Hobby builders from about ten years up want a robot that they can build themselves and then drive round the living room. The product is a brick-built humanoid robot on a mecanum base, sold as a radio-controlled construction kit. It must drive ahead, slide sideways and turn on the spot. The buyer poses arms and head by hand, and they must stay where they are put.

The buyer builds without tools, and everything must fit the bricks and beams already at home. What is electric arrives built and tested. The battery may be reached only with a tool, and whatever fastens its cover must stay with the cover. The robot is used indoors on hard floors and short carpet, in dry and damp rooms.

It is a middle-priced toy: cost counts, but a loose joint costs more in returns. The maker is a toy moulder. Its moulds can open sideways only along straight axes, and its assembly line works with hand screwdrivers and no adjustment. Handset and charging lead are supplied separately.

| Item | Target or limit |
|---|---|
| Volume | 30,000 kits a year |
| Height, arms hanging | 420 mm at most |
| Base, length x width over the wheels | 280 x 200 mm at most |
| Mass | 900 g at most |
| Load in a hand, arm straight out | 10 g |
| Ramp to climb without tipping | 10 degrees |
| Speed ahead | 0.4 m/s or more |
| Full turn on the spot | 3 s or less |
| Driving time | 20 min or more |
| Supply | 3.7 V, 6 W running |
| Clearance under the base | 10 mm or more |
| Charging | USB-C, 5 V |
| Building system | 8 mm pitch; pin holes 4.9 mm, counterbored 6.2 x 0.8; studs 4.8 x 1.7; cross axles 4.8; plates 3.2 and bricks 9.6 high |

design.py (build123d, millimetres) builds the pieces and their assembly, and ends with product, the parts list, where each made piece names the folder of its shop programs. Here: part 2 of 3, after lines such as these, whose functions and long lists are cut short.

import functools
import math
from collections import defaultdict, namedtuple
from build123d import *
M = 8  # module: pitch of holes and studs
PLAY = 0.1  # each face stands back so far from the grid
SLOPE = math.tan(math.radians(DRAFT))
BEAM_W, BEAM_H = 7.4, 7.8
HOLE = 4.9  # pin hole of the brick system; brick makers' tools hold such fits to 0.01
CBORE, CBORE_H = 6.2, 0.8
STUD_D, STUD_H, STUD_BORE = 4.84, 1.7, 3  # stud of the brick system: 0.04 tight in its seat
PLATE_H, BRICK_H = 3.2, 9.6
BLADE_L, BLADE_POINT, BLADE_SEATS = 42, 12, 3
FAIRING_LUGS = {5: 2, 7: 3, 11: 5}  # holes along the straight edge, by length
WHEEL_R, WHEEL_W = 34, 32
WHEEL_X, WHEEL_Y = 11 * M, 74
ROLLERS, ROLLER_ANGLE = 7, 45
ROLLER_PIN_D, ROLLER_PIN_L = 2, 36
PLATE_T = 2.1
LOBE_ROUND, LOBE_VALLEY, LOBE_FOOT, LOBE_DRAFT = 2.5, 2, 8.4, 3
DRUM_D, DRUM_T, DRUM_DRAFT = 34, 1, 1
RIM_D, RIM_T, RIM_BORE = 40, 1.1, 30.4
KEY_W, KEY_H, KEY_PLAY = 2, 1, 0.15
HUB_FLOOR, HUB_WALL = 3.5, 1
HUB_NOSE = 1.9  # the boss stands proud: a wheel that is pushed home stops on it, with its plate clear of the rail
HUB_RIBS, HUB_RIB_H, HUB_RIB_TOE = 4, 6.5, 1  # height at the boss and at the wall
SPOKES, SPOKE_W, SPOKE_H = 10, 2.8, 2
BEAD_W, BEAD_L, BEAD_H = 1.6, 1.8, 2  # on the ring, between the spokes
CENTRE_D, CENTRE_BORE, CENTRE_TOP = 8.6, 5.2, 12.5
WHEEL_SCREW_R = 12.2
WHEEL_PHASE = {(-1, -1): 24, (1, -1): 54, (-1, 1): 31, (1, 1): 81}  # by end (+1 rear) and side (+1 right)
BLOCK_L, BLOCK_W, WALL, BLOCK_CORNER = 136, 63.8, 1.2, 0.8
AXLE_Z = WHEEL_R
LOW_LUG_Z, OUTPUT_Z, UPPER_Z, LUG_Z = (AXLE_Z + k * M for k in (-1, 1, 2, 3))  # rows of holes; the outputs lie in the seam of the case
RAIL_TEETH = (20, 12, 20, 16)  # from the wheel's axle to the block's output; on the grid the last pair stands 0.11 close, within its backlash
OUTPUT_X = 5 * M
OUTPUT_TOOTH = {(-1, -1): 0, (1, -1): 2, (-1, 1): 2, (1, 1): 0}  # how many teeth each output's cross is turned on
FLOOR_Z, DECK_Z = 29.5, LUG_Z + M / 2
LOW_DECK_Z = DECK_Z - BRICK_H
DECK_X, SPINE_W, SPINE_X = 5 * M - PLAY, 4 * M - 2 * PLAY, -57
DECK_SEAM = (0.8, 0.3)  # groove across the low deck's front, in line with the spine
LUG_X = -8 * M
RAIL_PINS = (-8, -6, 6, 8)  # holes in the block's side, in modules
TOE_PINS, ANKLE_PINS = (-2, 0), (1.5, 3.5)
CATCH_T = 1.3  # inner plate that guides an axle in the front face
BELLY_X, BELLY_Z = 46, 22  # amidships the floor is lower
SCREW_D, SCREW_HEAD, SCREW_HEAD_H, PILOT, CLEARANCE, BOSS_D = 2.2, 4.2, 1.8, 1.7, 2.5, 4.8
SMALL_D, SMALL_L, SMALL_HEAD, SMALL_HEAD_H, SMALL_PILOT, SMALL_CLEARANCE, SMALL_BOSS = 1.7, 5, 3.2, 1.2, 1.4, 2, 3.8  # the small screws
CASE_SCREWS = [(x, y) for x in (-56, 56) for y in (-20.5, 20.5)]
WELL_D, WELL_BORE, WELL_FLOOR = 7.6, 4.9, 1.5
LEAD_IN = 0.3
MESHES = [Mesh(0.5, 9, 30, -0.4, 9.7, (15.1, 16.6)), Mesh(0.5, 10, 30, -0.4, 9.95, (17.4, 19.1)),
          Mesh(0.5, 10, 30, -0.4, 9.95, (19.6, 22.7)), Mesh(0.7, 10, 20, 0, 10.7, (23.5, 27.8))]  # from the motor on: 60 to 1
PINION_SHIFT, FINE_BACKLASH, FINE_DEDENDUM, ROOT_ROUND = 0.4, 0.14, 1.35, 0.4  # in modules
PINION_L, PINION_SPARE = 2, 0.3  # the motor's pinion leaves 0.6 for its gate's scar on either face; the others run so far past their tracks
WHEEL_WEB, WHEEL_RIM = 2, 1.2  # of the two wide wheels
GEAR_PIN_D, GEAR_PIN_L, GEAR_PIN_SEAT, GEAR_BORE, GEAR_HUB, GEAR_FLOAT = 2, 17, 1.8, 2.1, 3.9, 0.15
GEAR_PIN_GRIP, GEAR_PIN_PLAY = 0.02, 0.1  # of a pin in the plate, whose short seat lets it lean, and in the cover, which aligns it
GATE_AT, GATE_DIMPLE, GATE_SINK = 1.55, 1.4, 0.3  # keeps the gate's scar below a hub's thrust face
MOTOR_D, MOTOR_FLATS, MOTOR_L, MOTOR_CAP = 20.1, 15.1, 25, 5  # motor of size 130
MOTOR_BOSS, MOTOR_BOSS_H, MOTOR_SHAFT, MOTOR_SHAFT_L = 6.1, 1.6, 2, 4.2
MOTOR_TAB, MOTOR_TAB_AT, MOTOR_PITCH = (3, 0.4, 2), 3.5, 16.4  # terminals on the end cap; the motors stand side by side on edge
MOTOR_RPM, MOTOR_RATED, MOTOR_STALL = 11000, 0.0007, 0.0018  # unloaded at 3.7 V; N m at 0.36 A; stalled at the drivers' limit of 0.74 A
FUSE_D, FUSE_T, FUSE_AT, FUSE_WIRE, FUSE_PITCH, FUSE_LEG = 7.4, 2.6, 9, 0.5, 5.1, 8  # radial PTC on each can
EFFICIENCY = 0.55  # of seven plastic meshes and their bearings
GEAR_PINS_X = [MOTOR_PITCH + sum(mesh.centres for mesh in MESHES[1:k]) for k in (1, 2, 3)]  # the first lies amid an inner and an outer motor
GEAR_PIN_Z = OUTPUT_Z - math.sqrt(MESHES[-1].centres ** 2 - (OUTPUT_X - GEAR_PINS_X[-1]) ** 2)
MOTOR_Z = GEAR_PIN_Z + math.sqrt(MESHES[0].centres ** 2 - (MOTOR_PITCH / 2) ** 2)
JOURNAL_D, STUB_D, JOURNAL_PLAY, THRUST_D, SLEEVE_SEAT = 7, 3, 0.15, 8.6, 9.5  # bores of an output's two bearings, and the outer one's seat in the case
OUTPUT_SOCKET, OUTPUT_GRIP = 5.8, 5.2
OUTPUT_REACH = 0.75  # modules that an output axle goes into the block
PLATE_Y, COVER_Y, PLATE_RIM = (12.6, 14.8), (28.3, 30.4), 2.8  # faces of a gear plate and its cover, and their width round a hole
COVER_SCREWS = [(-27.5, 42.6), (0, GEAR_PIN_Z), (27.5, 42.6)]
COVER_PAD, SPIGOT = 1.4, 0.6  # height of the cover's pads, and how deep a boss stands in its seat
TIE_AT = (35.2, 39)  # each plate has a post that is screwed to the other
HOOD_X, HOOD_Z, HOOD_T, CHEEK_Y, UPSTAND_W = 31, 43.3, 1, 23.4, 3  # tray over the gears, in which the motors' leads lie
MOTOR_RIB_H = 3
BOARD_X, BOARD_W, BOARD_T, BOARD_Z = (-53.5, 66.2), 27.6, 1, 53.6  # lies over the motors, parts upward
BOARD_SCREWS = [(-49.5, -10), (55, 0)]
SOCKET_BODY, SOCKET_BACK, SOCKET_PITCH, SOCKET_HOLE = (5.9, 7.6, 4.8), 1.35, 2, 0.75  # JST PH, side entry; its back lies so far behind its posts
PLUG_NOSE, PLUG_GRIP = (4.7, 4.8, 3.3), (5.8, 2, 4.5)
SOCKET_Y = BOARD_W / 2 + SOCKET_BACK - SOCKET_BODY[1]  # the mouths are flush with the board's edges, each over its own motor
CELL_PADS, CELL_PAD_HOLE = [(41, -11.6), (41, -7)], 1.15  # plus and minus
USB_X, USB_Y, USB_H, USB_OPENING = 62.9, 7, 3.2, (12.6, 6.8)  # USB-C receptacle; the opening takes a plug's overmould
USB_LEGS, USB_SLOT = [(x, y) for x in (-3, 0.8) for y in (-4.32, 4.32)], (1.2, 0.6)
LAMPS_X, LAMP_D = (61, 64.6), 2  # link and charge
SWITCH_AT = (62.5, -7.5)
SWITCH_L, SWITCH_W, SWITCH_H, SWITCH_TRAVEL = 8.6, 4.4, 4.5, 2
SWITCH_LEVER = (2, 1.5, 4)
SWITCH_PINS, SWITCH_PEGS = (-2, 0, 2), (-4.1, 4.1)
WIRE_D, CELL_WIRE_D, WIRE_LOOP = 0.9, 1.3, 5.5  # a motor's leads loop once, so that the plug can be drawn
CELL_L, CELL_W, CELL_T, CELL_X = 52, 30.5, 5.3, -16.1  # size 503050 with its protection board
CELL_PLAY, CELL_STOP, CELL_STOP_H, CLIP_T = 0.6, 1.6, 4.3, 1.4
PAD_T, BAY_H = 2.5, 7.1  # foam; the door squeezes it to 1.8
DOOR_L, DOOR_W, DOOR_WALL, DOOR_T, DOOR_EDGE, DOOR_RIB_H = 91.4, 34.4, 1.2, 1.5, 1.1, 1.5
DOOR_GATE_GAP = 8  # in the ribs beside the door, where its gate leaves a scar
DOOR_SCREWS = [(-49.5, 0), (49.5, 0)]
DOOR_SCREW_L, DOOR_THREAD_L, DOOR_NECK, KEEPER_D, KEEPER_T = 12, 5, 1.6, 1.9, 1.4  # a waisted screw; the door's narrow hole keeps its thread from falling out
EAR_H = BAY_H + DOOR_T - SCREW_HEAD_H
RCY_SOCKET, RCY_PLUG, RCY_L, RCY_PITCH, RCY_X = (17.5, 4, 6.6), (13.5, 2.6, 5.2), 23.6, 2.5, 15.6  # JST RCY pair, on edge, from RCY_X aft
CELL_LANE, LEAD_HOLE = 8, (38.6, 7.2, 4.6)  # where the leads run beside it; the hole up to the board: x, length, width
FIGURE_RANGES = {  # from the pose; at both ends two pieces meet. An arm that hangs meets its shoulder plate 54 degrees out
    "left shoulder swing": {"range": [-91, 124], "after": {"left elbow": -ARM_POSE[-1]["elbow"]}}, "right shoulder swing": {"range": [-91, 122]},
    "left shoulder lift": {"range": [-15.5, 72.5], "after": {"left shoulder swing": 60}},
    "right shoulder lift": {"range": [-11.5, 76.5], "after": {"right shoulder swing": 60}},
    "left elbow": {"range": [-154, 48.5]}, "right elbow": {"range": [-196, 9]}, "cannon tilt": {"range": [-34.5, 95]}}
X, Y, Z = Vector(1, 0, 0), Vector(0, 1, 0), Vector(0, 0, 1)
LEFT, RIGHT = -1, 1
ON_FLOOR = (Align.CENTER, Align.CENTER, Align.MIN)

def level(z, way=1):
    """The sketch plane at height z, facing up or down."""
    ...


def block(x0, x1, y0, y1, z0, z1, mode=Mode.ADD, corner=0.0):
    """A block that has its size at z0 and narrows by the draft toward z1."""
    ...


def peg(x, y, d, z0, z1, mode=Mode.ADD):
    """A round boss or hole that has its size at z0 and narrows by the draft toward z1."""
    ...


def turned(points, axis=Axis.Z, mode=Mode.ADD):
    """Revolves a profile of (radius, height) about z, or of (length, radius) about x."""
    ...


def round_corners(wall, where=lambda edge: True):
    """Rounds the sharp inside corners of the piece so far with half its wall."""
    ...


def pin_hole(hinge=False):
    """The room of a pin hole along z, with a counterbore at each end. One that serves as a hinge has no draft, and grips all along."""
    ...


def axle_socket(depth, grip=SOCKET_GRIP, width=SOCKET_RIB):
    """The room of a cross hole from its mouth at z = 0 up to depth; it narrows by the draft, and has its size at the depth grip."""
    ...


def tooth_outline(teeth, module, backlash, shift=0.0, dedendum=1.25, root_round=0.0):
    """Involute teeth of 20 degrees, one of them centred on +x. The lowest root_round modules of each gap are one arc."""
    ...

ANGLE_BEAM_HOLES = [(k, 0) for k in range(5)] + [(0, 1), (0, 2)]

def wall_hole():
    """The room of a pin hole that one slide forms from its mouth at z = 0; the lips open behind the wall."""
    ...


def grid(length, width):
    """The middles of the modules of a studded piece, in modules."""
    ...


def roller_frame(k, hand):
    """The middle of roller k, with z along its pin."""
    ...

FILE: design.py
def make_wheel_hub():
    """The dark cup that carries both plates and takes the cross axle."""
    back, outside = -WHEEL_W / 2, DRUM_D / 2 - PLAY / 2
    narrow, floor, nose = (HUB_FLOOR - back) * SLOPE, HUB_FLOOR - HUB_WALL, back - HUB_NOSE
    with BuildPart() as hub:
        turned([(RIM_D / 2, back), (RIM_D / 2, back + RIM_T), (outside, back + RIM_T), (outside - narrow, HUB_FLOOR - 0.5), (outside - narrow - 0.5, HUB_FLOOR), (0, HUB_FLOOR), (0, nose),
                (BEAM_W / 2, nose), (BEAM_W / 2 + narrow, floor), (outside - narrow - HUB_WALL, floor), (outside - HUB_WALL, back + 1), (outside - HUB_WALL + 1, back)])
        with BuildPart(mode=Mode.PRIVATE) as rib:
            block(BEAM_W / 2 - PLAY, outside - HUB_WALL / 2 - narrow, -HUB_WALL / 2 - PLAY, HUB_WALL / 2 + PLAY, floor, floor - HUB_RIB_H)
            turned([(0, floor), (outside, floor), (outside, floor - HUB_RIB_TOE), (BEAM_W / 2, floor - HUB_RIB_H), (0, floor - HUB_RIB_H)], mode=Mode.INTERSECT)
        with PolarLocations(0, HUB_RIBS, 180 / HUB_RIBS):
            add(rib.part)
        round_corners(HUB_WALL)
        block(outside - HUB_WALL / 2 - narrow, outside + KEY_H, -KEY_W / 2 - PLAY, KEY_W / 2 + PLAY, back + RIM_T, HUB_FLOOR)  # key
        with Locations((0, 0, nose)):
            add(axle_socket(M + HUB_NOSE, M + HUB_NOSE), mode=Mode.SUBTRACT)
        with Locations(Location((0, 0, HUB_FLOOR), (180, 0, 0))):
            add(axle_socket(HUB_FLOOR - back - M, HUB_FLOOR - back - M), mode=Mode.SUBTRACT)
        with Locations((0, WHEEL_SCREW_R), (0, -WHEEL_SCREW_R)):
            Cylinder(CLEARANCE / 2, 4 * HUB_FLOOR, mode=Mode.SUBTRACT)
    return hub.part


def make_wheel_centre():
    """The spoked cap, screwed to the hub; its ring holds the plates."""
    top, outside, inside = WHEEL_W / 2, DRUM_D / 2 - PLAY / 2, RIM_BORE / 2
    foot = CENTRE_TOP - SPOKE_H
    with BuildPart() as centre:
        turned([(RIM_D / 2 - PLAY, top - RIM_T), (RIM_D / 2 - PLAY, top + 0.4), (RIM_D / 2 - 0.6, top + 0.9), (inside + 1.6, top + 0.9), (inside + 0.2, top - 0.6),
                (inside, foot), (outside - 0.5, foot), (outside - PLAY, foot + 0.5), (outside, top - RIM_T)])
        peg(0, 0, CENTRE_D, foot, CENTRE_TOP)
        with BuildPart(mode=Mode.PRIVATE) as spoke:
            block(CENTRE_BORE / 2, inside + 0.8, -SPOKE_W / 2, SPOKE_W / 2, foot, top)
            turned([(0, foot), (0, CENTRE_TOP - 0.8), (CENTRE_D / 2, CENTRE_TOP - 0.8), (inside + 1, top - 1.5), (inside + 1, foot)], mode=Mode.INTERSECT)
        with PolarLocations(0, SPOKES, 90):
            add(spoke.part)
        with BuildPart(mode=Mode.PRIVATE) as bead:
            block(inside - BEAD_L, inside + 0.8, -BEAD_W / 2, BEAD_W / 2, foot, foot + BEAD_H, corner=BEAD_W / 2 - PLAY)
        with PolarLocations(0, SPOKES, 90 + 180 / SPOKES):
            add(bead.part)
        peg(0, 0, CENTRE_BORE, CENTRE_TOP, foot, Mode.SUBTRACT)
        for y in (-WHEEL_SCREW_R, WHEEL_SCREW_R):
            peg(0, y, BOSS_D, foot, foot + 1)
            peg(0, y, BOSS_D, foot, HUB_FLOOR)
            peg(0, y, PILOT + PLAY / 2, HUB_FLOOR, foot, Mode.SUBTRACT)
    return centre.part


# ================================================================ power block, in the product's frame
CORNERS = [(end, side) for end in (-1, 1) for side in (LEFT, RIGHT)]
HALF_L, HALF_W = BLOCK_L / 2, BLOCK_W / 2
PIN_BOSS_X, PIN_BOSS_Y = M - HALF_L - CBORE_H - 2 * PLAY, 3 * M + CBORE_H  # inner faces of the bosses round the pin holes; a pin's lips open behind them
BOARD_TOP = BOARD_Z + BOARD_T


def motor_x(end, side):
    """Two motors on one diagonal lie in the middle of the block, the other two beside them."""
    return end * MOTOR_PITCH * (0.5 if end == side else 1.5)


def facing(at, way):
    """A place whose z axis points along way, and whose y axis is upright."""
    return Plane(at, x_dir=Z.cross(way), z_dir=way).location


def front_boss(root):
    """The boss and plate behind the front's holes, from the height root to the seam."""
    block(WALL / 2 - HALF_L, PIN_BOSS_X, -BEAM_W / 2, BEAM_W / 2, root, OUTPUT_Z)
    block(PIN_BOSS_X - CATCH_T - PLAY, PIN_BOSS_X, -1.5 * M, 1.5 * M, root, OUTPUT_Z)


def front_holes():
    """The three pin holes and two cross holes of the front."""
    with Locations(*[facing((-HALF_L - PLAY, 0, z), X) for z in (AXLE_Z, OUTPUT_Z, UPPER_Z)]):
        add(wall_hole(), mode=Mode.SUBTRACT)
    with Locations(*[facing((-HALF_L - PLAY, y, OUTPUT_Z), X) for y in (-M, M)]):
        add(axle_socket(M, M - 2 * CBORE_H), mode=Mode.SUBTRACT)


def sleeve_seats():
    """Cuts the seats, which the seam halves, for the four bearing sleeves of the drive unit."""
    with Locations(*[facing((end * OUTPUT_X, side * (HALF_W - WALL), OUTPUT_Z), Y) for end, side in CORNERS]):
        Cylinder(SLEEVE_SEAT / 2, 2 * WALL + 1, mode=Mode.SUBTRACT)


def lug(root, tip):
    """The lug amid the front face, from the height root to tip, with a slanted corner."""
    block(-HALF_L + abs(root - OUTPUT_Z) * SLOPE, SPINE_X + WALL / 2, -BEAM_H / 2, BEAM_H / 2, root, tip)
    way = 1 if tip > root else -1
    with BuildSketch(Plane.XZ) as corner:
        Polygon((-HALF_L, tip - way * 2), (-HALF_L + 2, tip), (-HALF_L, tip), align=None)
    extrude(corner.sketch, M, both=True, mode=Mode.SUBTRACT)


def top_form(inset):
    """The outside of the upper case, or with an inset the room inside it."""
    with BuildPart() as form:
        block(inset - HALF_L, HALF_L - inset, inset - HALF_W, HALF_W - inset, OUTPUT_Z, LOW_DECK_Z - inset, corner=0 if inset else BLOCK_CORNER)
        block(inset - DECK_X, DECK_X - inset, inset - HALF_W, HALF_W - inset, OUTPUT_Z, DECK_Z - inset)
        block(SPINE_X + inset, HALF_L - inset, inset - SPINE_W / 2 - PLAY, SPINE_W / 2 + PLAY - inset, OUTPUT_Z, DECK_Z - inset)
    return form.part


DECK_STUDS = grid(10, 8) + [(end * (5.5 + i), j) for end in (-1, 1) for i in range(2) for _, j in grid(1, 4)]
LOW_STUDS = [(end * (5.5 + i), side * (2.5 + j)) for end, side in CORNERS for i in range(3) for j in range(2)]


def usb_opening(spare=0.0):
    """For the charging plug, 1 behind the rear wall."""
    with BuildSketch(Plane.YZ.offset(HALF_L + 1)) as opening:
        with Locations((USB_Y, BOARD_TOP + USB_H / 2)):
            RectangleRounded(USB_OPENING[0] + 2 * spare, USB_OPENING[1] + 2 * spare, 1.2)
    return opening.sketch


def make_block_top():
    roof, low_roof, (seam_w, seam_h) = DECK_Z - WALL, LOW_DECK_Z - WALL, DECK_SEAM
    with BuildPart() as stud:
        Cylinder(STUD_D / 2, STUD_H, align=ON_FLOOR)
        Cylinder(STUD_BORE / 2, STUD_H, align=ON_FLOOR, mode=Mode.SUBTRACT)
    with BuildPart() as room:
        add(top_form(WALL))
        block(LUG_X + HOLE / 2 + 1.2, SPINE_X + WALL + 1, WALL - BEAM_H / 2, BEAM_H / 2 - WALL, low_roof, roof)
    with BuildPart() as top:
        add(top_form(0))
        lug(LOW_DECK_Z, DECK_Z)
        add(room.part, mode=Mode.SUBTRACT)
        # The figure's pins are guided all along, in bosses that a second row of holes cores out
        for side in (LEFT, RIGHT):
            for k in TOE_PINS + ANKLE_PINS:
                block(k * M - BEAM_W / 2, k * M + BEAM_W / 2, side * PIN_BOSS_Y, side * (HALF_W - WALL / 2), roof, UPPER_Z - BEAM_W / 2)
        for x, y in CASE_SCREWS:
            peg(x, y, BOSS_D + 2 * PLAY, low_roof, OUTPUT_Z - 1)
        front_boss(low_roof)
        # The decks' steps stay sharp outside, where bricks stand against them
        round_corners(WALL, lambda edge: room.part.is_inside(edge @ 0.5, PLAY))
        for side in (LEFT, RIGHT):
            block(-HALF_L - 1, SPINE_X, side * (SPINE_W - seam_w) / 2, side * (SPINE_W + seam_w) / 2, LOW_DECK_Z, LOW_DECK_Z - seam_h, Mode.SUBTRACT)
            with Locations(*[facing((k * M, side * (HALF_W + PLAY), z), -side * Y) for k in TOE_PINS + ANKLE_PINS for z in (UPPER_Z, LUG_Z)]):
                add(wall_hole(), mode=Mode.SUBTRACT)
        for x, y in CASE_SCREWS:
            peg(x, y, PILOT + PLAY / 2, OUTPUT_Z - 1, OUTPUT_Z + 6, Mode.SUBTRACT)
        sleeve_seats()
        front_holes()
        with Locations(facing((LUG_X, 0, LUG_Z), Y)):
            add(pin_hole(), mode=Mode.SUBTRACT)
        extrude(usb_opening(), -WALL - 2, mode=Mode.SUBTRACT)
        with BuildSketch(level(roof)):  # for the switch's lever and the lamps
            with Locations(SWITCH_AT):
                Rectangle(SWITCH_LEVER[1] + 1, SWITCH_LEVER[0] + SWITCH_TRAVEL + 1)
            with Locations(*[(x, 0) for x in LAMPS_X]):
                Circle(LAMP_D / 2)
        extrude(amount=WALL, mode=Mode.SUBTRACT)
        with Locations(*[(i * M, j * M, DECK_Z) for i, j in DECK_STUDS], *[(i * M, j * M, LOW_DECK_Z) for i, j in LOW_STUDS]):
            add(stud.part)
    return top.part


def tub_form(inset):
    """The outside of the lower case, or with an inset the room inside it."""
    with BuildPart() as form:
        block(inset - HALF_L, HALF_L - inset, inset - HALF_W, HALF_W - inset, OUTPUT_Z, FLOOR_Z + inset, corner=0 if inset else BLOCK_CORNER)
        block(inset - BELLY_X, BELLY_X - inset, inset - HALF_W, HALF_W - inset, OUTPUT_Z, BELLY_Z + inset)
    return form.part


def cell_bay():
    """Under the belly: ribs along the door's rim, stops for the cell, a clip for its plug, and the pilots of the door's screws."""
    rim, stop, (length, width, _) = DOOR_W / 2 + 2 * PLAY, CELL_L / 2 + CELL_PLAY, RCY_SOCKET
    for end, side in CORNERS:
        block(CELL_X + end * stop, CELL_X + end * (stop + CELL_STOP), side * (CELL_W / 2 - 3), side * CELL_W / 2, BELLY_Z, BELLY_Z - CELL_STOP_H)
        block(end * DOOR_GATE_GAP / 2, end * (DOOR_L / 2 - 1), side * rim, side * (rim + DOOR_WALL), BELLY_Z, BELLY_Z - DOOR_RIB_H)
    for side in (LEFT, RIGHT):
        block(RCY_X - PLAY, RCY_X + length + PLAY, side * (width / 2 + PLAY), side * (width / 2 + PLAY + CLIP_T), BELLY_Z, BELLY_Z - CELL_STOP_H)
        for x in (RCY_X - PLAY - CLIP_T, RCY_X + length + PLAY):
            block(x - PLAY / 2, x + CLIP_T + PLAY / 2, side * (RCY_PLUG[1] / 2 + PLAY), side * (width / 2 + PLAY + CLIP_T), BELLY_Z, BELLY_Z - CELL_STOP_H)
    round_corners(WALL, lambda edge: RCY_X < edge.center().X < RCY_X + length and width / 2 + CLIP_T < abs(edge.center().Y) < CELL_LANE / 2)
    x, length, width = LEAD_HOLE
    with Locations((x, -CELL_LANE, BELLY_Z)):
        Box(length, width, WALL, align=ON_FLOOR, mode=Mode.SUBTRACT)
    for x, y in DOOR_SCREWS:
        peg(x, y, PILOT + PLAY / 2, BELLY_Z, FLOOR_Z, Mode.SUBTRACT)


def make_block_tub():
    floor = FLOOR_Z + WALL
    with BuildPart() as tub:
        add(tub_form(0))
        add(tub_form(WALL), mode=Mode.SUBTRACT)
        for end, side in CORNERS:  # bosses round the rails' pins, flush with the belly's ends and clear of the output wheel
            with BuildPart():
                for k in RAIL_PINS[2:]:
                    x, half = end * k * M, BEAM_W / 2
                    block(x - half, x + half, side * PIN_BOSS_Y, side * HALF_W, BELLY_Z + WALL, AXLE_Z + half)
                add(tub_form(WALL / 2), mode=Mode.INTERSECT)
                block(WALL - BELLY_X, BELLY_X - WALL, -HALF_W, HALF_W, OUTPUT_Z, BELLY_Z, Mode.SUBTRACT)
                with Locations(facing((end * OUTPUT_X, side * PIN_BOSS_Y, OUTPUT_Z), Y)):
                    Cylinder(MESHES[-1].module * (MESHES[-1].wheel / 2 + 1) + 0.5, 2 * M, mode=Mode.SUBTRACT)
        for x, y in BOARD_SCREWS:  # hollow posts
            peg(x, y, BOSS_D, floor, BOARD_Z)
        for x, y in CASE_SCREWS:  # the upper case's bosses stand in these wells and locate it
            peg(x, y, WELL_D, floor, OUTPUT_Z)
        for x, y in DOOR_SCREWS:
            peg(x, y, BOSS_D, FLOOR_Z, BELLY_Z)
            block(math.copysign(BELLY_X - WALL / 2, x), x, -WALL / 2, WALL / 2, FLOOR_Z, BELLY_Z)
        front_boss(floor)
        lips = [(end * (HALF_L - WALL), side * PIN_BOSS_Y, AXLE_Z) for end, side in CORNERS]  # the outer pins' lips open into these corners
        round_corners(WALL, lambda edge: all(math.dist(edge.center(), at) > WALL for at in lips))
        lug(FLOOR_Z, LOW_LUG_Z - M / 2)
        block(LUG_X + HOLE / 2 + 1.2, SPINE_X - WALL / 2, WALL - BEAM_H / 2, BEAM_H / 2 - WALL, floor, LOW_LUG_Z - M / 2 + WALL, Mode.SUBTRACT, corner=WALL / 2)
        with Locations(facing((LUG_X, 0, LOW_LUG_Z), Y)):
            add(pin_hole(), mode=Mode.SUBTRACT)
        cell_bay()
        for side in (LEFT, RIGHT):
            with Locations(*[facing((k * M, side * (HALF_W + PLAY), AXLE_Z), -side * Y) for k in RAIL_PINS]):
                add(wall_hole(), mode=Mode.SUBTRACT)
        for x, y in BOARD_SCREWS:
            peg(x, y, SMALL_PILOT, BOARD_Z, BOARD_Z - SMALL_L, Mode.SUBTRACT)
            peg(x, y, CLEARANCE, FLOOR_Z, BOARD_Z - SMALL_L - 1, Mode.SUBTRACT)
        for x, y in CASE_SCREWS:
            peg(x, y, BOSS_D + 2 * PLAY, OUTPUT_Z, OUTPUT_Z - 1, Mode.SUBTRACT)
            peg(x, y, WELL_BORE, FLOOR_Z, OUTPUT_Z - 1 - WELL_FLOOR, Mode.SUBTRACT)
            peg(x, y, CLEARANCE, OUTPUT_Z - 1 - WELL_FLOOR, OUTPUT_Z, Mode.SUBTRACT)
        sleeve_seats()
        front_holes()
    return tub.part


def make_cell_door():
    """A pan whose rim lies on z = 0. A loosened screw's thread draws back into its ear, and stays there."""
    half_l, half_w = DOOR_L / 2, DOOR_W / 2
    with BuildPart() as door:
        block(-half_l, half_l, -half_w, half_w, 0, -BAY_H - DOOR_T, corner=1.5 * DOOR_WALL)
        fillet(door.edges().group_by(Axis.Z)[0], DOOR_EDGE)
        for x, y in DOOR_SCREWS:
            peg(x, y, BOSS_D + 2 * PLAY, 0, -EAR_H)
            block(math.copysign(half_l - DOOR_WALL / 2, x), x, -DOOR_WALL, DOOR_WALL, 0, -EAR_H)
        block(DOOR_WALL - half_l, half_l - DOOR_WALL, DOOR_WALL - half_w, half_w - DOOR_WALL, 0, -BAY_H, Mode.SUBTRACT)
        round_corners(DOOR_WALL)
        for x, y in DOOR_SCREWS:
            peg(x, y, CLEARANCE + PLAY, 0, KEEPER_T - EAR_H, Mode.SUBTRACT)
            with Locations((x, y, -EAR_H)):
                Cylinder(KEEPER_D / 2, KEEPER_T, align=ON_FLOOR, mode=Mode.SUBTRACT)
    return door.part


# ---------------------------------------------------------------- drive unit: z points out of the block's side, y is the height above the floor
def bore(d, mouth, floor, places):
    """Cuts holes without draft, each with a lead-in at its mouth."""
    way = 1 if floor > mouth else -1
    with BuildPart(mode=Mode.PRIVATE) as room:
        turned([(0, mouth), (d / 2 + LEAD_IN, mouth), (d / 2, mouth + way * LEAD_IN), (d / 2, floor), (0, floor)])
    with Locations(*places):
        add(room.part, mode=Mode.SUBTRACT)


GEAR_PINS = [(end * x, GEAR_PIN_Z) for end in (-1, 1) for x in GEAR_PINS_X]
OUTPUTS = [(end * OUTPUT_X, OUTPUT_Z) for end in (-1, 1)]
MOTORS = [(motor_x(*corner), MOTOR_Z) for corner in CORNERS]
PAD_Y = COVER_Y[0] - COVER_PAD


def make_gear_plate():
    """Two alike hold the four motors by both bearing bosses. Each carries the pins of two gear trains, and the board on three upstands."""
    (inner, outer), (tie_x, tie_z), rib = PLATE_Y, TIE_AT, (MOTOR_PITCH - MOTOR_FLATS) / 2 - PLAY
    foot = GEAR_PIN_Z - PLATE_RIM
    with BuildPart() as plate_:
        with BuildSketch(level(inner)):
            with Locations((0, (foot + HOOD_Z) / 2)):
                RectangleRounded(2 * (OUTPUT_X + PLATE_RIM), HOOD_Z - foot, PLATE_RIM)
            with Locations(*OUTPUTS):
                Circle(STUB_D / 2 + 2)
            with Locations(*COVER_SCREWS):
                Circle(PLATE_RIM)
            with Locations(*[(k * (HOOD_X - UPSTAND_W / 2), (HOOD_Z + BOARD_Z) / 2) for k in (-1, 0, 1)]):
                Rectangle(UPSTAND_W, BOARD_Z - HOOD_Z)
        extrude(amount=outer - inner)
        block(-HOOD_X, HOOD_X, HOOD_Z - HOOD_T, HOOD_Z, outer, PAD_Y - 2 * PLAY)
        for end in (-1, 1):
            block(end * (HOOD_X - HOOD_T), end * HOOD_X, HOOD_Z - HOOD_T / 2, BOARD_Z - 1, outer, CHEEK_Y)
            block(end * MOTOR_PITCH - rib, end * MOTOR_PITCH + rib, GEAR_PIN_Z + GEAR_PIN_D / 2, HOOD_Z, inner, inner - MOTOR_RIB_H)  # keeps two motors from turning
        for x, z in COVER_SCREWS:
            peg(x, z, SMALL_BOSS, outer, PAD_Y + SPIGOT)
            peg(x, z, SMALL_PILOT, PAD_Y + SPIGOT, PAD_Y + SPIGOT - SMALL_L, Mode.SUBTRACT)
        peg(tie_x, tie_z, SMALL_BOSS, inner, -inner - SPIGOT)
        peg(tie_x, tie_z, SMALL_PILOT, -inner - SPIGOT, SMALL_L - inner - SPIGOT, Mode.SUBTRACT)
        bore(SMALL_BOSS - 4 * inner * SLOPE + PLAY, inner, inner + SPIGOT, [(-tie_x, tie_z)])
        bore(MOTOR_BOSS + PLAY, inner, outer, MOTORS)
        bore(STUB_D, outer, inner, OUTPUTS)
        bore(GEAR_PIN_D - GEAR_PIN_GRIP, outer, outer - GEAR_PIN_SEAT, GEAR_PINS)  # just tight enough to stand the pins in
        with BuildSketch(level(inner)):
            with Locations((-tie_x, tie_z)):
                Circle(SMALL_CLEARANCE / 2)
            with Locations(*GEAR_PINS):  # a pin is pushed out from behind
                Circle(GEAR_PIN_D / 4)
        extrude(amount=outer - inner, mode=Mode.SUBTRACT)
    return plate_.part


def make_gear_cover():
    """It holds the pins' outer ends; its two sleeves are the outputs' bearings, and carry the unit in the case."""
    (inner, outer), seat = COVER_Y, SMALL_BOSS - 2 * (PAD_Y - PLATE_Y[1]) * SLOPE + PLAY
    wing = [(GEAR_PINS_X[0], GEAR_PIN_Z), (GEAR_PINS_X[-1], GEAR_PIN_Z), OUTPUTS[-1], COVER_SCREWS[-1]]
    with BuildPart() as cover:
        with BuildSketch(level(inner)):
            for end in (-1, 1):
                with BuildSketch():
                    Polygon(*[(end * x, z) for x, z in wing[::end]], align=None)
                    offset(amount=PLATE_RIM)
            with Locations(*OUTPUTS):
                Circle(SLEEVE_SEAT / 2 + 0.5)  # a shoulder behind the case's wall
            with Locations((0, GEAR_PIN_Z)):
                Rectangle(2 * GEAR_PINS_X[0], 2 * PLATE_RIM)
        extrude(amount=outer - inner)
        with Locations(*[(x, z, outer) for x, z in OUTPUTS]):
            Cylinder((SLEEVE_SEAT - PLAY) / 2, HALF_W - PLAY - outer, align=ON_FLOOR)
        for x, z in COVER_SCREWS:
            peg(x, z, 2 * PLATE_RIM - 2 * PLAY, inner, PAD_Y)
            peg(x, z, SMALL_HEAD + 3 * PLAY, outer, outer - SMALL_HEAD_H, Mode.SUBTRACT)
            with BuildSketch(level(PAD_Y)):  # the middle seat locates; the outer two are slots
                with Locations((x, z)):
                    SlotOverall(seat + 3 * PLAY, seat) if x else Circle(seat / 2)
            extrude(amount=SPIGOT, mode=Mode.SUBTRACT)
            with Locations((x, z, PAD_Y)):
                Cylinder(SMALL_CLEARANCE / 2, outer - PAD_Y, align=ON_FLOOR, mode=Mode.SUBTRACT)
        bore(JOURNAL_D, inner, HALF_W, OUTPUTS)
        bore(GEAR_PIN_D + GEAR_PIN_PLAY, inner, outer, GEAR_PINS)
    return cover.part


def pinion_teeth(mesh):
    return tooth_outline(mesh.pinion, mesh.module, FINE_BACKLASH * mesh.module, PINION_SHIFT, FINE_DEDENDUM, ROOT_ROUND)


def fine_wheel(mesh):
    """A wheel that stands on z = 0, with a hub down to the gear plate; a wide one is cored between hub and rim."""
    inner, outer = mesh.track
    extrude(tooth_outline(mesh.wheel, mesh.module, FINE_BACKLASH * mesh.module, mesh.wheel_shift, FINE_DEDENDUM, ROOT_ROUND), outer - inner)
    cored = min(outer - inner - WHEEL_WEB, WHEEL_RIM)
    if cored > 0:
        peg(0, 0, mesh.module * (mesh.wheel + 2 * (mesh.wheel_shift - FINE_DEDENDUM)) - 2 * WHEEL_RIM, 0, cored, Mode.SUBTRACT)
    peg(0, 0, GEAR_HUB, max(cored, 0), PLATE_Y[1] + GEAR_FLOAT - inner)


def make_motor_pinion():
    with BuildPart() as pinion:
        extrude(pinion_teeth(MESHES[0]), PINION_L)
        Cylinder(MOTOR_SHAFT / 2 - 0.02, 2 * PINION_L, mode=Mode.SUBTRACT)  # 0.04 tight on the shaft, and pressed flush with its end
    return pinion.part


def compound_gear(stage):
    """Its hub reaches from the plate to the cover, so that it keeps its track and can't cock on its pin."""
    driven, drives = MESHES[stage:stage + 2]
    low, wheel_top, pinion_top, high = (y - driven.track[0] for y in (PLATE_Y[1] + GEAR_FLOAT, driven.track[1], drives.track[1] + PINION_SPARE, COVER_Y[0] - GEAR_FLOAT))
    with BuildPart() as gear:
        fine_wheel(driven)
        extrude(Pos(0, 0, wheel_top) * pinion_teeth(drives), pinion_top - wheel_top)
        peg(0, 0, GEAR_HUB - 2 * PLAY, pinion_top, high)
        mouth = GEAR_BORE + (high - low) * SLOPE  # two core pins meet at the bore's waist
        for end in (low, high):
            peg(0, 0, mouth, end, (low + high) / 2, Mode.SUBTRACT)
        turned([(0, low), (mouth / 2 + LEAD_IN, low), (0, low + mouth / 2 + LEAD_IN)], mode=Mode.SUBTRACT)
        peg(GATE_AT, 0, GATE_DIMPLE, low, low + GATE_SINK, Mode.SUBTRACT)
    return gear.part


def make_first_gear():
    return compound_gear(0)


def make_second_gear():
    return compound_gear(1)


def make_third_gear():
    return compound_gear(2)


def make_output_gear():
    """The last wheel, between a stub that runs in the plate and a journal with the cross socket."""
    inner, outer = MESHES[-1].track
    stub, shoulder, thrust, end = (y - inner for y in (PLATE_Y[0] + 2 * PLAY, PLATE_Y[1] + GEAR_FLOAT, COVER_Y[0] - GEAR_FLOAT, HALF_W - PLAY))
    with BuildPart() as gear:
        fine_wheel(MESHES[-1])
        peg(0, 0, THRUST_D, outer - inner, thrust)
        for d, start, stop in ((STUB_D, stub, shoulder), (JOURNAL_D, thrust, end)):
            with Locations((0, 0, start)):
                Cylinder((d - JOURNAL_PLAY) / 2, stop - start, align=ON_FLOOR)
        with Locations(Location((0, 0, end), (180, 0, 0))):
            add(axle_socket(OUTPUT_SOCKET, OUTPUT_GRIP), mode=Mode.SUBTRACT)
    return gear.part


def socket_at(end, side):
    """A motor's socket lies over its end cap."""
    return motor_x(end, side), -side * SOCKET_Y


def board_holes():
    """Places and diameters of the holes for screws, the cell's leads, and the legs of the switch and the sockets."""
    x, y = SWITCH_AT
    return ([(at, SMALL_CLEARANCE) for at in BOARD_SCREWS] + [(at, CELL_PAD_HOLE) for at in CELL_PADS]
            + [((x, y + k), 0.8) for k in SWITCH_PINS] + [((x, y + k), 1.5) for k in SWITCH_PEGS]
            + [((x + k * SOCKET_PITCH / 2, y), SOCKET_HOLE) for x, y in (socket_at(*corner) for corner in CORNERS) for k in (-1, 1)])

def make_board():
    """The bare board, parts side up."""
    with BuildPart() as board:
        with BuildSketch():
            with Locations((sum(BOARD_X) / 2, 0)):
                Rectangle(BOARD_X[1] - BOARD_X[0], BOARD_W)
            for at, d in board_holes():
                with Locations(at):
                    Circle(d / 2, mode=Mode.SUBTRACT)
            with Locations(*[(USB_X + x, USB_Y + y) for x, y in USB_LEGS]):
                SlotOverall(*USB_SLOT, mode=Mode.SUBTRACT)
        extrude(amount=BOARD_T)
    return board.part


# ================================================================ bought parts
TAB_Z, FUSE_X = MOTOR_CAP / 2 - MOTOR_L, (MOTOR_D + FUSE_T) / 2  # in the motor's frame
FUSE_LEGS = [(MOTOR_TAB[1] + FUSE_WIRE) / 2 - MOTOR_TAB_AT + k * FUSE_PITCH for k in (0, 1)]


def make_motor():
    """The can's front lies on z = 0, the flats face y, and the terminals stand toward x."""
    with BuildPart() as motor:
        for width, z, length in ((MOTOR_D, 0, MOTOR_L - MOTOR_CAP), (MOTOR_D - 1, MOTOR_CAP - MOTOR_L, MOTOR_CAP)):
            with BuildSketch(level(z)):
                Circle(width / 2)
                Rectangle(width + 1, MOTOR_FLATS + width - MOTOR_D, mode=Mode.INTERSECT)
            extrude(amount=-length)
        fillet(motor.faces().sort_by(Axis.Z)[-1].edges(), 0.9)
        with Locations((0, 0, 0), (0, 0, -MOTOR_L - MOTOR_BOSS_H)):
            Cylinder(MOTOR_BOSS / 2, MOTOR_BOSS_H, align=ON_FLOOR)
        Cylinder(MOTOR_SHAFT / 2 + 0.02, 2 * MOTOR_BOSS_H + 2, mode=Mode.SUBTRACT)
        with Locations(*[(MOTOR_D / 2, y, TAB_Z) for y in (-MOTOR_TAB_AT, MOTOR_TAB_AT)]):
            Box(*MOTOR_TAB)
    return motor.part


def make_motor_shaft():
    # The knurl that holds the pinion is left off
    with BuildPart() as shaft:
        with Locations((0, 0, -MOTOR_BOSS_H - 0.9)):
            Cylinder(MOTOR_SHAFT / 2, MOTOR_SHAFT_L + MOTOR_BOSS_H + 0.9, align=ON_FLOOR)
        chamfer(shaft.edges().group_by(Axis.Z)[-1], 0.2)
    return shaft.part


def make_motor_fuse():
    """In the motor's frame. It lies on the can and feels its heat; one leg is soldered along a terminal, the other takes the red lead."""
    with BuildPart() as fuse:
        with Locations(Location((FUSE_X, sum(FUSE_LEGS) / 2, -FUSE_AT), (0, 90, 0))):
            Cylinder(FUSE_D / 2, FUSE_T)
        for y, tip in zip(FUSE_LEGS, (TAB_Z - MOTOR_TAB[2] / 2, -FUSE_AT - FUSE_LEG)):
            with Locations((FUSE_X, y, tip)):
                Cylinder(FUSE_WIRE / 2, -FUSE_AT - tip, align=ON_FLOOR)
    return fuse.part


def dowel(d, length):
    with BuildPart() as pin:
        Cylinder(d / 2, length, align=ON_FLOOR)
        chamfer(pin.edges().filter_by(GeomType.CIRCLE), 0.2)
    return pin.part


def make_roller_pin():
    return dowel(ROLLER_PIN_D, ROLLER_PIN_L)


def make_gear_pin():
    return dowel(GEAR_PIN_D, GEAR_PIN_L)


def tapping_screw(d, length, head_d, head_h, neck=None):
    """neck: diameter and length of a waist under the head."""
    r, head = d / 2, head_d / 2
    shank = [(r, -neck[1]), (neck[0] / 2, -neck[1]), (neck[0] / 2, 0)] if neck else [(r, 0)]
    with BuildPart() as screw:
        turned([(0, -length), (0.2, -length), (r, 0.8 * d - length), *shank, (head, 0), (head, head_h / 2), (head - d / 3, head_h), (0, head_h)])
        with Locations((0, 0, head_h)):
            Box(d, d / 4, head_h, mode=Mode.SUBTRACT)
            Box(d / 4, d, head_h, mode=Mode.SUBTRACT)
    return screw.part


def make_screw():
    return tapping_screw(SCREW_D, 6.5, SCREW_HEAD, SCREW_HEAD_H)


def make_small_screw():
    return tapping_screw(SMALL_D, SMALL_L, SMALL_HEAD, SMALL_HEAD_H)


def make_door_screw():
    return tapping_screw(SCREW_D, DOOR_SCREW_L, SCREW_HEAD, SCREW_HEAD_H, (DOOR_NECK, DOOR_SCREW_L - DOOR_THREAD_L))


def make_cell():
    with BuildPart() as cell:
        Box(CELL_L, CELL_W, CELL_T, align=ON_FLOOR)
        fillet(cell.edges().filter_by(Axis.X), CELL_T * 0.3)
    return cell.part


def make_cell_pad():
    with BuildPart() as pad:
        Box(CELL_L - M, CELL_W - M, PAD_T, align=ON_FLOOR)
    return pad.part


MOUTH_Y = SOCKET_BODY[1] - SOCKET_BACK
ALONG_X, ALONG_Y = (Align.MIN, Align.CENTER, Align.CENTER), (Align.CENTER, Align.MIN, Align.CENTER)


def make_socket():
    """It seats on z = 0, its posts on the x axis and its mouth toward +y; a slot in its roof keys the plug."""
    width, length, height = PLUG_NOSE
    with BuildPart() as part:
        with Locations((0, -SOCKET_BACK, SOCKET_BODY[2] / 2)):
            Box(*SOCKET_BODY, align=ALONG_Y)
        with Locations((0, MOUTH_Y - length, SOCKET_BODY[2] / 2)):
            Box(width - 0.02, length, height - 0.02, align=ALONG_Y, mode=Mode.SUBTRACT)
            with Locations((0, 0, height / 2)):
                Box(1.2, length, 2, align=ALONG_Y, mode=Mode.SUBTRACT)
        with Locations((-SOCKET_PITCH / 2, 0, -3), (SOCKET_PITCH / 2, 0, -3)):
            Box(0.5, 0.5, 3, align=ON_FLOOR)
    return part.part


def make_plug():
    _, length, height = PLUG_NOSE
    with BuildPart() as part:
        with Locations((0, MOUTH_Y - length, SOCKET_BODY[2] / 2)):
            Box(*PLUG_NOSE, align=ALONG_Y)
            with Locations((0, 0, height / 2)):
                Box(1, length, 1, align=ALONG_Y)
            with Locations((0, length, 0)):
                Box(*PLUG_GRIP, align=ALONG_Y)
    return part.part


def make_cell_socket():
    """On the board's leads, which leave it at x = 0; a slot in its edge keys the plug."""
    length, width, height = RCY_PLUG
    with BuildPart() as part:
        Box(*RCY_SOCKET, align=ALONG_X)
        with Locations((RCY_L - length, 0, 0)):
            Box(length, width - 0.02, height - 0.02, align=ALONG_X, mode=Mode.SUBTRACT)
            with Locations((0, 0, height / 2)):
                Box(length, 1.2, 2, align=ALONG_X, mode=Mode.SUBTRACT)
    return part.part


def make_cell_plug():
    length, _, height = RCY_PLUG
    with BuildPart() as part:
        with Locations((RCY_L - length, 0, 0)):
            Box(*RCY_PLUG, align=ALONG_X)
            with Locations((0, 0, height / 2)):
                Box(length, 1, 1, align=ALONG_X)
    return part.part


def make_switch():
    """An upright slide switch; it seats on z = 0 and slides along x."""
    with BuildPart() as body:
        Box(SWITCH_L, SWITCH_W, SWITCH_H, align=ON_FLOOR)
        with Locations((0, 0, SWITCH_H)):
            Box(SWITCH_LEVER[0] + SWITCH_TRAVEL + PLAY, SWITCH_LEVER[1] + 2 * PLAY, 2, mode=Mode.SUBTRACT)
        with Locations(*[(x, 0, -1.2) for x in SWITCH_PINS]):
            Box(0.6, 0.4, 4)
        with Locations(*[(x, 0, -1) for x in SWITCH_PEGS]):
            Box(0.3, 1.1, 4)
    return body.part


def make_switch_lever():
    length, width, height = SWITCH_LEVER
    with BuildPart() as lever:
        with Locations((-SWITCH_TRAVEL / 2, 0, SWITCH_H - 0.95)):
            Box(length, width, height + 0.95, align=ON_FLOOR)
    return lever.part


# ================================================================ building on the grid
PLACES = defaultdict(list)  # piece: where its copies lie
BODIES = defaultdict(list, frame=[])  # body: its copies
PORTS = defaultdict(list)  # kind of connection: (point, copy, body)
JOINS, JOINTS, COUPLES, DRIVES, TYRES, TOOLS = [], [], [], [], [], []
GRIPS = {"lip": ("hole", "snap"), "shank": ("hole", "press"), "axle": ("socket", "press"), "stud": ("seat", "press")}
COLOURS = {"Black": "black plastic", "White": "white plastic", "Grey": "#d4d6d6 plastic", "Dark": "#43464a plastic", "Red": "#dc1e14 plastic",
           "Blue": "#1c4fb0 plastic", "Tan": "#c9a24a plastic", "Yellow": "#f2c80f plastic", "Cyan": "#58d5e6 clear", "Smoke": "#8d87a6 clear"}
PLATE, BRICK = PLATE_H / M, BRICK_H / M  # in modules
SIDES = {LEFT: "left", RIGHT: "right"}
ENDS = {-1: "front", 1: "rear"}
CLEAR = 6 * M  # a piece is brought in from so far off


def row(kind, *xs):
    return [(kind, (x, 0, 0)) for x in xs]


def ports(shape):
    """Where an element of the kit grips or is gripped: (kind, place in modules)."""
    family, _, size = shape.rpartition(" ")
    if family in ("beam", "cross beam"):
        return row("hole", *range(int(size)))
    if family == "axle" and size.isdigit():
        return row("axle", *[k / 4 for k in range(-1, 4 * int(size) - 2)])
    if family == "gear":
        return row("socket", 0) + [("hole", (i, j, 0)) for i, j in grid(2, 2) if size == "24"]
    if family == "fairing":
        hand = 1 if size[-1] == "a" else -1
        return [("socket", (1.5, hand / 2, -1.5)), ("hole", (1.5, 2.5 * hand, -1.5))] + [("hole", (2.5 + k, hand / 2, -0.5)) for k in range(FAIRING_LUGS[int(size[:-1])])]

    def layer(kind, length, width, z=0.0):
        return [(kind, (i, j, z)) for i, j in grid(length, width)]

    if family in ("plate", "tile", "slope") and size[0].isdigit():
        width, length = map(int, size.split("x"))
        return layer("seat", length, width) + layer("stud", length, width, PLATE) * (family == "plate")
    brick = layer("seat", 2, 1) + layer("stud", 2, 1, BRICK)
    return {
        "pin": row("lip", -0.5, 0.5),
        "long pin": row("lip", -0.5, 1.5) + row("shank", 0.5),
        "stud pin": row("stud", 0) + row("lip", 0.5),
        "long stud pin": row("stud", 0) + row("shank", 0.5) + row("lip", 1.5),
        "axle pin": row("axle", -0.5) + row("lip", 0.5),
        "long axle pin": row("axle", -1, -0.25) + row("lip", 0.5),
        "twin pin": row("hole", -0.5) + [("lip", (0.5, j, 0)) for j in (-0.5, 0.5)],
        "hinge beam": row("hole", *range(4)) + row("socket", 4),
        "eye pin": row("hole", -0.5) + row("lip", 0.5),
        "bush": row("socket", 0),
        "half bush": row("socket", 0),
        "joiner": row("hole", 0, 1),
        "cannon tube": row("hole", 0),
        "cross block": row("socket", 0) + row("hole", 1, 2),
        "angle beam": [("hole", (i, j, 0)) for i, j in ANGLE_BEAM_HOLES],
        "end connector": row("hole", 0) + row("socket", 1),
        "axle connector": row("socket", 0, 1),
        "straight connector": row("hole", 0) + row("socket", -1, 1),
        "apron": [("socket", (0, j, 0)) for j in (0, 1)],
        "jumper plate": layer("seat", 2, 2) + layer("stud", 1, 1, PLATE),
        "grille": layer("seat", 2, 1),
        "blade": layer("seat", BLADE_SEATS, 2),
        "dish": layer("seat", 1, 1),
        "one hole brick": brick + layer("hole", 1, 1, BRICK - 0.5),
        "two hole brick": brick + layer("hole", 2, 1, BRICK - 0.5),
        "neck socket": layer("seat", 2, 2),
        "neck plate": layer("stud", 2, 2, PLATE),
    }[shape]


def copy_of(piece, place, body="frame"):
    """Enters one more copy of a piece, and gives its name."""
    PLACES[piece].append(place)
    name = f"{piece}-{len(PLACES[piece])}"
    BODIES[body].append(name)
    return name


def hinge(name, on, at, axis, **more):
    JOINTS.append({"name": name, "type": "hinge", "on": on, "moves": name, "at": tuple(at), "axis": tuple(axis), **more})


def kit_joins():
    """Every pin, axle and stud that sits in a hole, socket or seat of its own body."""
    found = {}
    for male, (female, how) in GRIPS.items():
        for at, first, body in PORTS[male]:
            for there, second, other in PORTS[female]:
                if body == other and math.dist(at, there) < PLAY:
                    found[first, second] = how
    return [[*pair, how] for pair, how in found.items()]


class Stage:
    """A part of the booklet that is built aside. Places are cells of its own grid, as on the right side; side -1 mirrors them."""

    def __init__(self, name, frame=Location(), side=RIGHT, body="frame", steps=None):
        self.name, self.frame, self.side, self.body = name, frame, side, body
        self.steps = [] if steps is None else steps

    def on(self, cell=(0, 0, 0), turn=Location(), body=None, side=None):
        """Goes on with the same steps from another cell, turned, on another body or on another side."""
        return Stage(self.name, self.frame * Pos(Vector(cell) * M) * turn, side or self.side, body or self.body, self.steps)

    def aside(self, name):
        """Starts a group of its own on the same grid."""
        return Stage(name, self.frame, self.side, self.body)

    def point(self, cell):
        x, y, z = (self.frame * Pos(Vector(cell) * M)).position
        return Vector(x, self.side * y, z)

    def way(self, direction):
        return (self.point(direction) - self.point((0, 0, 0))) / M

    def step(self, copies, come=None, travel=CLEAR):
        self.steps.append({"put": copies} | ({"from": tuple(self.way(come)), "travel": travel} if come else {}))

    def lay(self, piece, cell, along, up):
        """Enters an element with its own x along and its own z up."""
        up = up or (X if abs(along.Z) > 0.5 else Z)
        if self.side == LEFT and "fairing" in piece:
            piece = piece[:-1] + {"a": "b", "b": "a"}[piece[-1]]
        elif self.side == LEFT and "angle beam" in piece:
            up = -up
        plane = Plane(self.point(cell), x_dir=self.way(along), z_dir=self.way(up))
        name = copy_of(piece, plane.location, self.body)
        for kind, (i, j, k) in ports(piece.split(" ", 1)[1]):
            PORTS[kind].append((tuple(plane.origin + (plane.x_dir * i + plane.y_dir * j + plane.z_dir * k) * M), name, self.body))
        return name

    def put(self, piece, cell, along, up=None, come=None):
        name = self.lay(piece, cell, along, up)
        self.step([name], come)
        return name

    def stack(self, piece, cell, along, up):
        """Presses a studded piece down on the studs at this cell."""
        return self.put(piece, cell, along, up, up)

    def pin(self, piece, come, *cells, up=None, out=False):
        """Pushes pins into the holes at these cells. With out, the long leg, or an axle pin's pin, is what stands out."""
        names = [self.lay(piece, Vector(cell) + come / 2, come if out else -come, up) for cell in cells]
        self.step(names, come)
        return names[0]

    def fit(self, group, come, travel=2 * CLEAR):
        self.steps.append({"group": group.name, "steps": group.steps})
        self.step(["@" + group.name], come, travel)

    def hinge(self, name, cell, axis, holds_by):
        """A friction pin as a joint that stays where it is set."""
        hinge(name, self.body, self.point(cell), self.way(axis) * self.side, holds_by=holds_by, **FIGURE_RANGES.get(name, {}))


# ================================================================ the factory's units: wheels and power block
def ray(angle):
    """The direction in the xz plane at this angle from +x toward +z."""
    return X.rotate(Axis.Y, -angle)


def spindle(x, y, z, side, angle):
    """A place on a shaft: its z points outward, and its x along the ray."""
    return Plane((x, side * y, z), x_dir=ray(angle), z_dir=side * Y).location


def drive_train(end, side):
    """The eight shafts of one corner, from the wheel to the motor: (name, x, z, angle of a tooth, ratio to the shaft before)."""
    names = ["wheel", "small idler", "large idler", "output", "third gear", "second gear", "first gear", "rotor"]
    centres = [(end * (WHEEL_X - 2 * k * M), AXLE_Z) for k in range(3)] + [(end * OUTPUT_X, OUTPUT_Z)]
    centres += [(end * x, GEAR_PIN_Z) for x in reversed(GEAR_PINS_X)] + [(motor_x(end, side), MOTOR_Z)]
    meshes = [*zip(RAIL_TEETH, RAIL_TEETH[1:]), *[(mesh.wheel, mesh.pinion) for mesh in reversed(MESHES)]]
    angles = [WHEEL_PHASE[end, side]]
    for (x0, z0), (x1, z1), (teeth, next_teeth) in zip(centres, centres[1:], meshes):
        line = math.degrees(math.atan2(z1 - z0, x1 - x0))
        gap = 0.5 + OUTPUT_TOOTH[end, side] * (next_teeth == RAIL_TEETH[-1])  # pitches from the line of centres to the first tooth
        angles.append((line + 180 + 360 * gap / next_teeth - (angles[-1] - line) * teeth / next_teeth) % 360)
    ratios = [1] + [-teeth / next_teeth for teeth, next_teeth in meshes]
    return [(f"{ENDS[end]} {SIDES[side]} {name}", *at, angle, ratio) for name, at, angle, ratio in zip(names, centres, angles, ratios)]


def come(copies, way, travel=CLEAR):
    return {"put": copies, "from": tuple(way), "travel": travel}


def group(name, steps, way, travel=CLEAR):
    return [{"group": name, "steps": steps}, come(["@" + name], way, travel)]


def wheel(end, side):
    """Gives the group and its hub. The rollers on top of the four wheels form an X, so those on the floor lie
    round the base's middle and can spin it: hand a is front left and rear right."""
    name, x, z, angle, _ = drive_train(end, side)[0]
    at, out, hand = spindle(x, WHEEL_Y, z, side, angle), side * Y, end * side
    plate_name = "Wheel plate " + ("a" if hand > 0 else "b")
    hub, inner, outer = copy_of("Wheel hub", at, name), copy_of(plate_name, at * Rot(180, 0, 0), name), copy_of(plate_name, at, name)
    stage, rollers = Stage(name, steps=[{"put": [hub]}, come([inner], out)]), []
    for k in range(ROLLERS):
        frame, body = at * roller_frame(k, hand), f"{name} roller {k + 1}"
        along = Plane(frame).z_dir
        pin = copy_of("Roller pin", frame * Pos(0, 0, -ROLLER_PIN_L / 2), name)
        core, roller = copy_of("Roller core", frame, body), copy_of("Roller", frame, body)
        JOINS.append([roller, core, "overmould"])
        lifted = [tuple(out * (WHEEL_W / 2 - PLATE_T - LOBE_FOOT + 1)), tuple(Plane(frame).x_dir * CLEAR)]
        tyre = {"put": [roller], "in_place": "poured"}  # it is injected round the core
        stage.steps += [{"group": body, "steps": [{"put": [core]}, tyre, come([pin], along)]}, {"put": ["@" + body], "path": lifted}]
        hinge(body, name, frame.position, along)
        rollers.append(roller)
    screws = [copy_of("Screw", at * Location((0, y, HUB_FLOOR - HUB_WALL), (180, 0, 0)), name) for y in (-WHEEL_SCREW_R, WHEEL_SCREW_R)]
    # The inner plate's pockets grip the pins, and a ring nest keeps the seven rollers at their angle while the outer plate's funnels find them
    stage.steps += [come([outer], out), come([copy_of("Wheel centre", at, name)], out), come(screws, -out)]
    TYRES.append([name, *rollers])
    return stage, hub


def motor_place(end, side):
    return spindle(motor_x(end, side), MOTOR_L / 2, MOTOR_Z, side, 90)


def motor_with_pinion(end, side):
    """Gives the steps that bring it to the right gear plate, its two parts, and its pinion."""
    name, x, z, angle, _ = drive_train(end, side)[-1]
    motor = [copy_of("Motor", motor_place(end, side)), copy_of("Motor shaft", spindle(x, MOTOR_L / 2, z, side, angle), name)]
    pinion = copy_of("Motor pinion", spindle(x, MOTOR_L / 2 + MOTOR_SHAFT_L - PINION_L, z, side, angle), name)
    fuse = copy_of("Motor fuse", motor_place(end, side))
    JOINS.extend([[pinion, motor[1], "press"], [fuse, motor[0], "solder"]])
    return group(name, [{"put": motor}, come([pinion], side * Y), come([fuse], Z)], -Y), motor, pinion


def gear_train(end, side, plate_, pinion):
    """Three pins are stood in the plate, and the greased gears drop over them one by one. Gives the steps and the output gear."""
    train, out = drive_train(end, side)[:2:-1], side * Y
    pins = [copy_of("Gear pin", spindle(end * x, PLATE_Y[1] - GEAR_PIN_SEAT, GEAR_PIN_Z, side, 0)) for x in GEAR_PINS_X]
    gears = [copy_of(piece, spindle(x, mesh.track[0], z, side, angle), name)
             for piece, mesh, (name, x, z, angle, _) in zip(("First gear", "Second gear", "Third gear", "Output gear"), MESHES, train[1:])]
    JOINS.extend([pin, plate_, "press"] for pin in pins)
    for (name, *_, ratio), before, follower, driver in reversed(list(zip(train, train[1:], [pinion, *gears], gears))):
        COUPLES.append({"follows": name, "drive": before[0], "ratio": ratio, "between": [follower, driver]})
    return [come(pins, out), *[come([gear], out) for gear in gears]], gears[-1]


def drive_unit():
    """It is stacked along its shafts and screwed together on the bench. Gives the steps, and each corner's output gear and motor."""
    frames = {side: facing((0, 0, 0), side * Y) for side in SIDES}
    plates = {side: copy_of("Gear plate", frames[side]) for side in SIDES}
    motors = {corner: motor_with_pinion(*corner) for corner in CORNERS}
    steps, corners = [{"put": [plates[RIGHT]]}, *[step for way_in, *_ in motors.values() for step in way_in], come([plates[LEFT]], -Y)], {}
    for side in SIDES:
        steps.append(come([copy_of("Small screw", frames[side] * Pos(-TIE_AT[0], TIE_AT[1], PLATE_Y[1]))], side * Y))
    for side in SIDES:
        for end in ENDS:
            _, motor, pinion = motors[end, side]
            stacking, output = gear_train(end, side, plates[side], pinion)
            steps += stacking
            corners[end, side] = output, motor
        steps.append(come([copy_of("Gear cover", frames[side])], side * Y))
        steps.append(come([copy_of("Small screw", frames[side] * Pos(x, z, COVER_Y[1] - SMALL_HEAD_H)) for x, z in COVER_SCREWS], side * Y))
    return steps, corners


def wire(colour, d, *points):
    return {"d": d, "finish": colour + " rubber", "through": [["frame", tuple(at), tuple(way)] for at, way in points]}


def motor_leads(end, side):
    """From the plug they loop down into the gear plate's tray, and back under the board to the motor's fuse and its free terminal."""
    back, (x, _) = -side * Y, socket_at(end, side)
    for colour, pole, lane, tip in (("red", -1, FUSE_LEGS[1], -FUSE_AT - FUSE_LEG), ("black", 1, MOTOR_TAB_AT, TAB_Z - MOTOR_TAB[2] / 2)):
        start = Vector(x + side * pole * SOCKET_PITCH / 2, 0, BOARD_TOP + SOCKET_BODY[2] / 2) + back * (BOARD_W / 2 + PLUG_GRIP[1])
        finish = (motor_place(end, side) * Pos(FUSE_X - PLAY, lane, tip)).position
        aside = X * (finish.X - start.X)
        yield wire(colour, WIRE_D, (start, back), (start + aside / 2 + (back - Z) * WIRE_LOOP, -Z), (start + aside - Z * 2 * WIRE_LOOP + back, -back),
                   *[(Vector(finish.X, 0, finish.Z) + back * (MOTOR_L / 2 - 2), -back)] * (pole < 0), (finish, -back))


def cell_leads():
    """The cell's leads and the board's each turn once in the bay, so that the plug can be lifted out and parted by hand."""
    middle, bend, hole = BELLY_Z - BAY_H / 2, CELL_LANE / 2, LEAD_HOLE[0]
    for colour, k, (pad_x, pad_y) in zip(("red", "black"), (-1, 1), CELL_PADS):
        z, rear, rise = middle + k * RCY_PITCH / 2, RCY_X + RCY_L, hole - k * RCY_PITCH / 2
        yield wire(colour, CELL_WIRE_D, ((CELL_X + CELL_L / 2, CELL_LANE + k * RCY_PITCH / 2, BELLY_Z - CELL_T / 2), X), ((rear, CELL_LANE, z), X),
                   ((rear + bend, bend, z), -Y), ((rear, 0, z), -X))
        yield wire(colour, CELL_WIRE_D, ((RCY_X, 0, z), -X), ((RCY_X - bend, -bend, z), -Y), ((RCY_X, -CELL_LANE, z), X), ((hole - RCY_PITCH / 2 - bend, -CELL_LANE, z), X),
                   ((rise, -CELL_LANE, middle + RCY_PITCH / 2 + bend), Z), ((pad_x, pad_y, UPPER_Z), Z), ((pad_x, pad_y, BOARD_Z), Z))


def power_block(robot):
    """Gives the output gear and the motor of each corner. Drive unit, board and plugs all lie in the tub, and are run
    before the lid goes on; with four screws out, the figure lifts off with the lid."""
    def inverted(x, y, z):
        return Location((x, y, z), (180, 0, 0))

    tub, top = copy_of("Block tub", Location()), copy_of("Block top", Location())
    robot.step([tub])
    steps, corners = drive_unit()
    robot.steps += group("drive unit", steps, Z)
    board = copy_of("Board", Pos(0, 0, BOARD_Z))
    places = {(end, side): Pos(*socket_at(end, side), BOARD_TOP) * Rot(0, 0, 180 * (side == RIGHT)) for end, side in CORNERS}
    sockets, plugs = ({corner: copy_of(piece, place) for corner, place in places.items()} for piece in ("Socket", "Plug"))
    at = Pos(*SWITCH_AT, BOARD_TOP) * Rot(0, 0, -90)
    switch = [copy_of("Switch", at), copy_of("Switch lever", at, "power switch")]
    JOINTS.append({"name": "power switch", "type": "slide", "on": "frame", "moves": "power switch", "at": (*SWITCH_AT, BOARD_TOP + SWITCH_H), "axis": (0, -1, 0), "range": [0, SWITCH_TRAVEL]})
    JOINS.extend([[part, board, "solder"] for part in (*sockets.values(), switch[0])] + [[plugs[corner], sockets[corner], "press"] for corner in CORNERS])
    robot.steps += group("electronics", [{"put": [board]}, come(list(sockets.values()), Z), come(switch, Z)], Z)
    robot.step([copy_of("Small screw", Pos(x, y, BOARD_TOP)) for x, y in BOARD_SCREWS], Z)
    for side in SIDES:
        robot.step([plugs[end, side] for end in ENDS], -side * Y)
    robot.step([top], Z)
    robot.step([copy_of("Screw", inverted(x, y, OUTPUT_Z - 1 - WELL_FLOOR)) for x, y in CASE_SCREWS], -Z)
    robot.step([copy_of("Cell", Pos(CELL_X, 0, BELLY_Z - CELL_T))], -Z)
    socket, plug = (copy_of(piece, Pos(RCY_X, 0, BELLY_Z - BAY_H / 2)) for piece in ("Cell socket", "Cell plug"))
    robot.steps += group("cell connector", [{"put": [socket]}, come([plug], X)], -Z)
    door, pad = copy_of("Cell door", Pos(0, 0, BELLY_Z)), copy_of("Cell pad", Pos(CELL_X, 0, BELLY_Z - BAY_H))
    JOINS.extend([[plug, socket, "press"], [pad, door, "glue"]])
    robot.steps += group("door", [{"put": [door]}, come([pad], Z)], -Z)
    robot.step([copy_of("Door screw", inverted(x, y, BELLY_Z - EAR_H)) for x, y in DOOR_SCREWS], -Z)
    for side in SIDES:
        PORTS["hole"] += [((k * M, side * 3.5 * M, AXLE_Z), tub, "frame") for k in RAIL_PINS]
        PORTS["hole"] += [((k * M, side * 3.5 * M, UPPER_Z), top, "frame") for k in TOE_PINS + ANKLE_PINS]
    PORTS["stud"] += [((i * M, j * M, LOW_DECK_Z), top, "frame") for i, j in LOW_STUDS]
    return corners


# ================================================================ the builder's steps: chassis
def rail_gears(rail, end, output_gear, motor):
    """The four gears of one corner, which lie between the two beams of a rail. Gives the wheel's axle."""
    train, gears, axles = drive_train(end, rail.side), [], []
    for (name, x, z, angle, _), teeth, axle_name in zip(train, RAIL_TEETH, ("Black axle 6", "Grey axle 3", "Black axle 3", "Tan axle 3")):
        shaft = rail.aside(name + " shaft").on((x / M, 0, (z - AXLE_Z) / M), body=name)
        start = -1 - (name == train[3][0]) * OUTPUT_REACH
        axles.append(shaft.put(axle_name, (0, start, 0), Y, ray(angle)))
        gears.append(shaft.put(f"Black gear {teeth}", (0, 0, 0), ray(angle), Y, Y))
        rail.fit(shaft, Y)
    JOINS.append([axles[3], output_gear, "press"])
    for name, x, z, *_ in train:
        hinge(name, "frame", (x, rail.point((0, 0, 0)).Y, z), Y)
    for before, (name, *_, ratio), driver, follower in zip(train, train[1:], gears, gears[1:]):
        COUPLES.append({"follows": name, "drive": before[0], "ratio": ratio, "between": [follower, driver]})
    ratio = abs(math.prod(shaft[-1] for shaft in train))
    DRIVES.append({"joint": train[0][0], "by": motor, "rated": round(MOTOR_RATED * ratio * EFFICIENCY, 3), "peak": round(MOTOR_STALL * ratio * EFFICIENCY, 3),
                   "speed": round(MOTOR_RPM * 6 / ratio)})
    return axles[0]
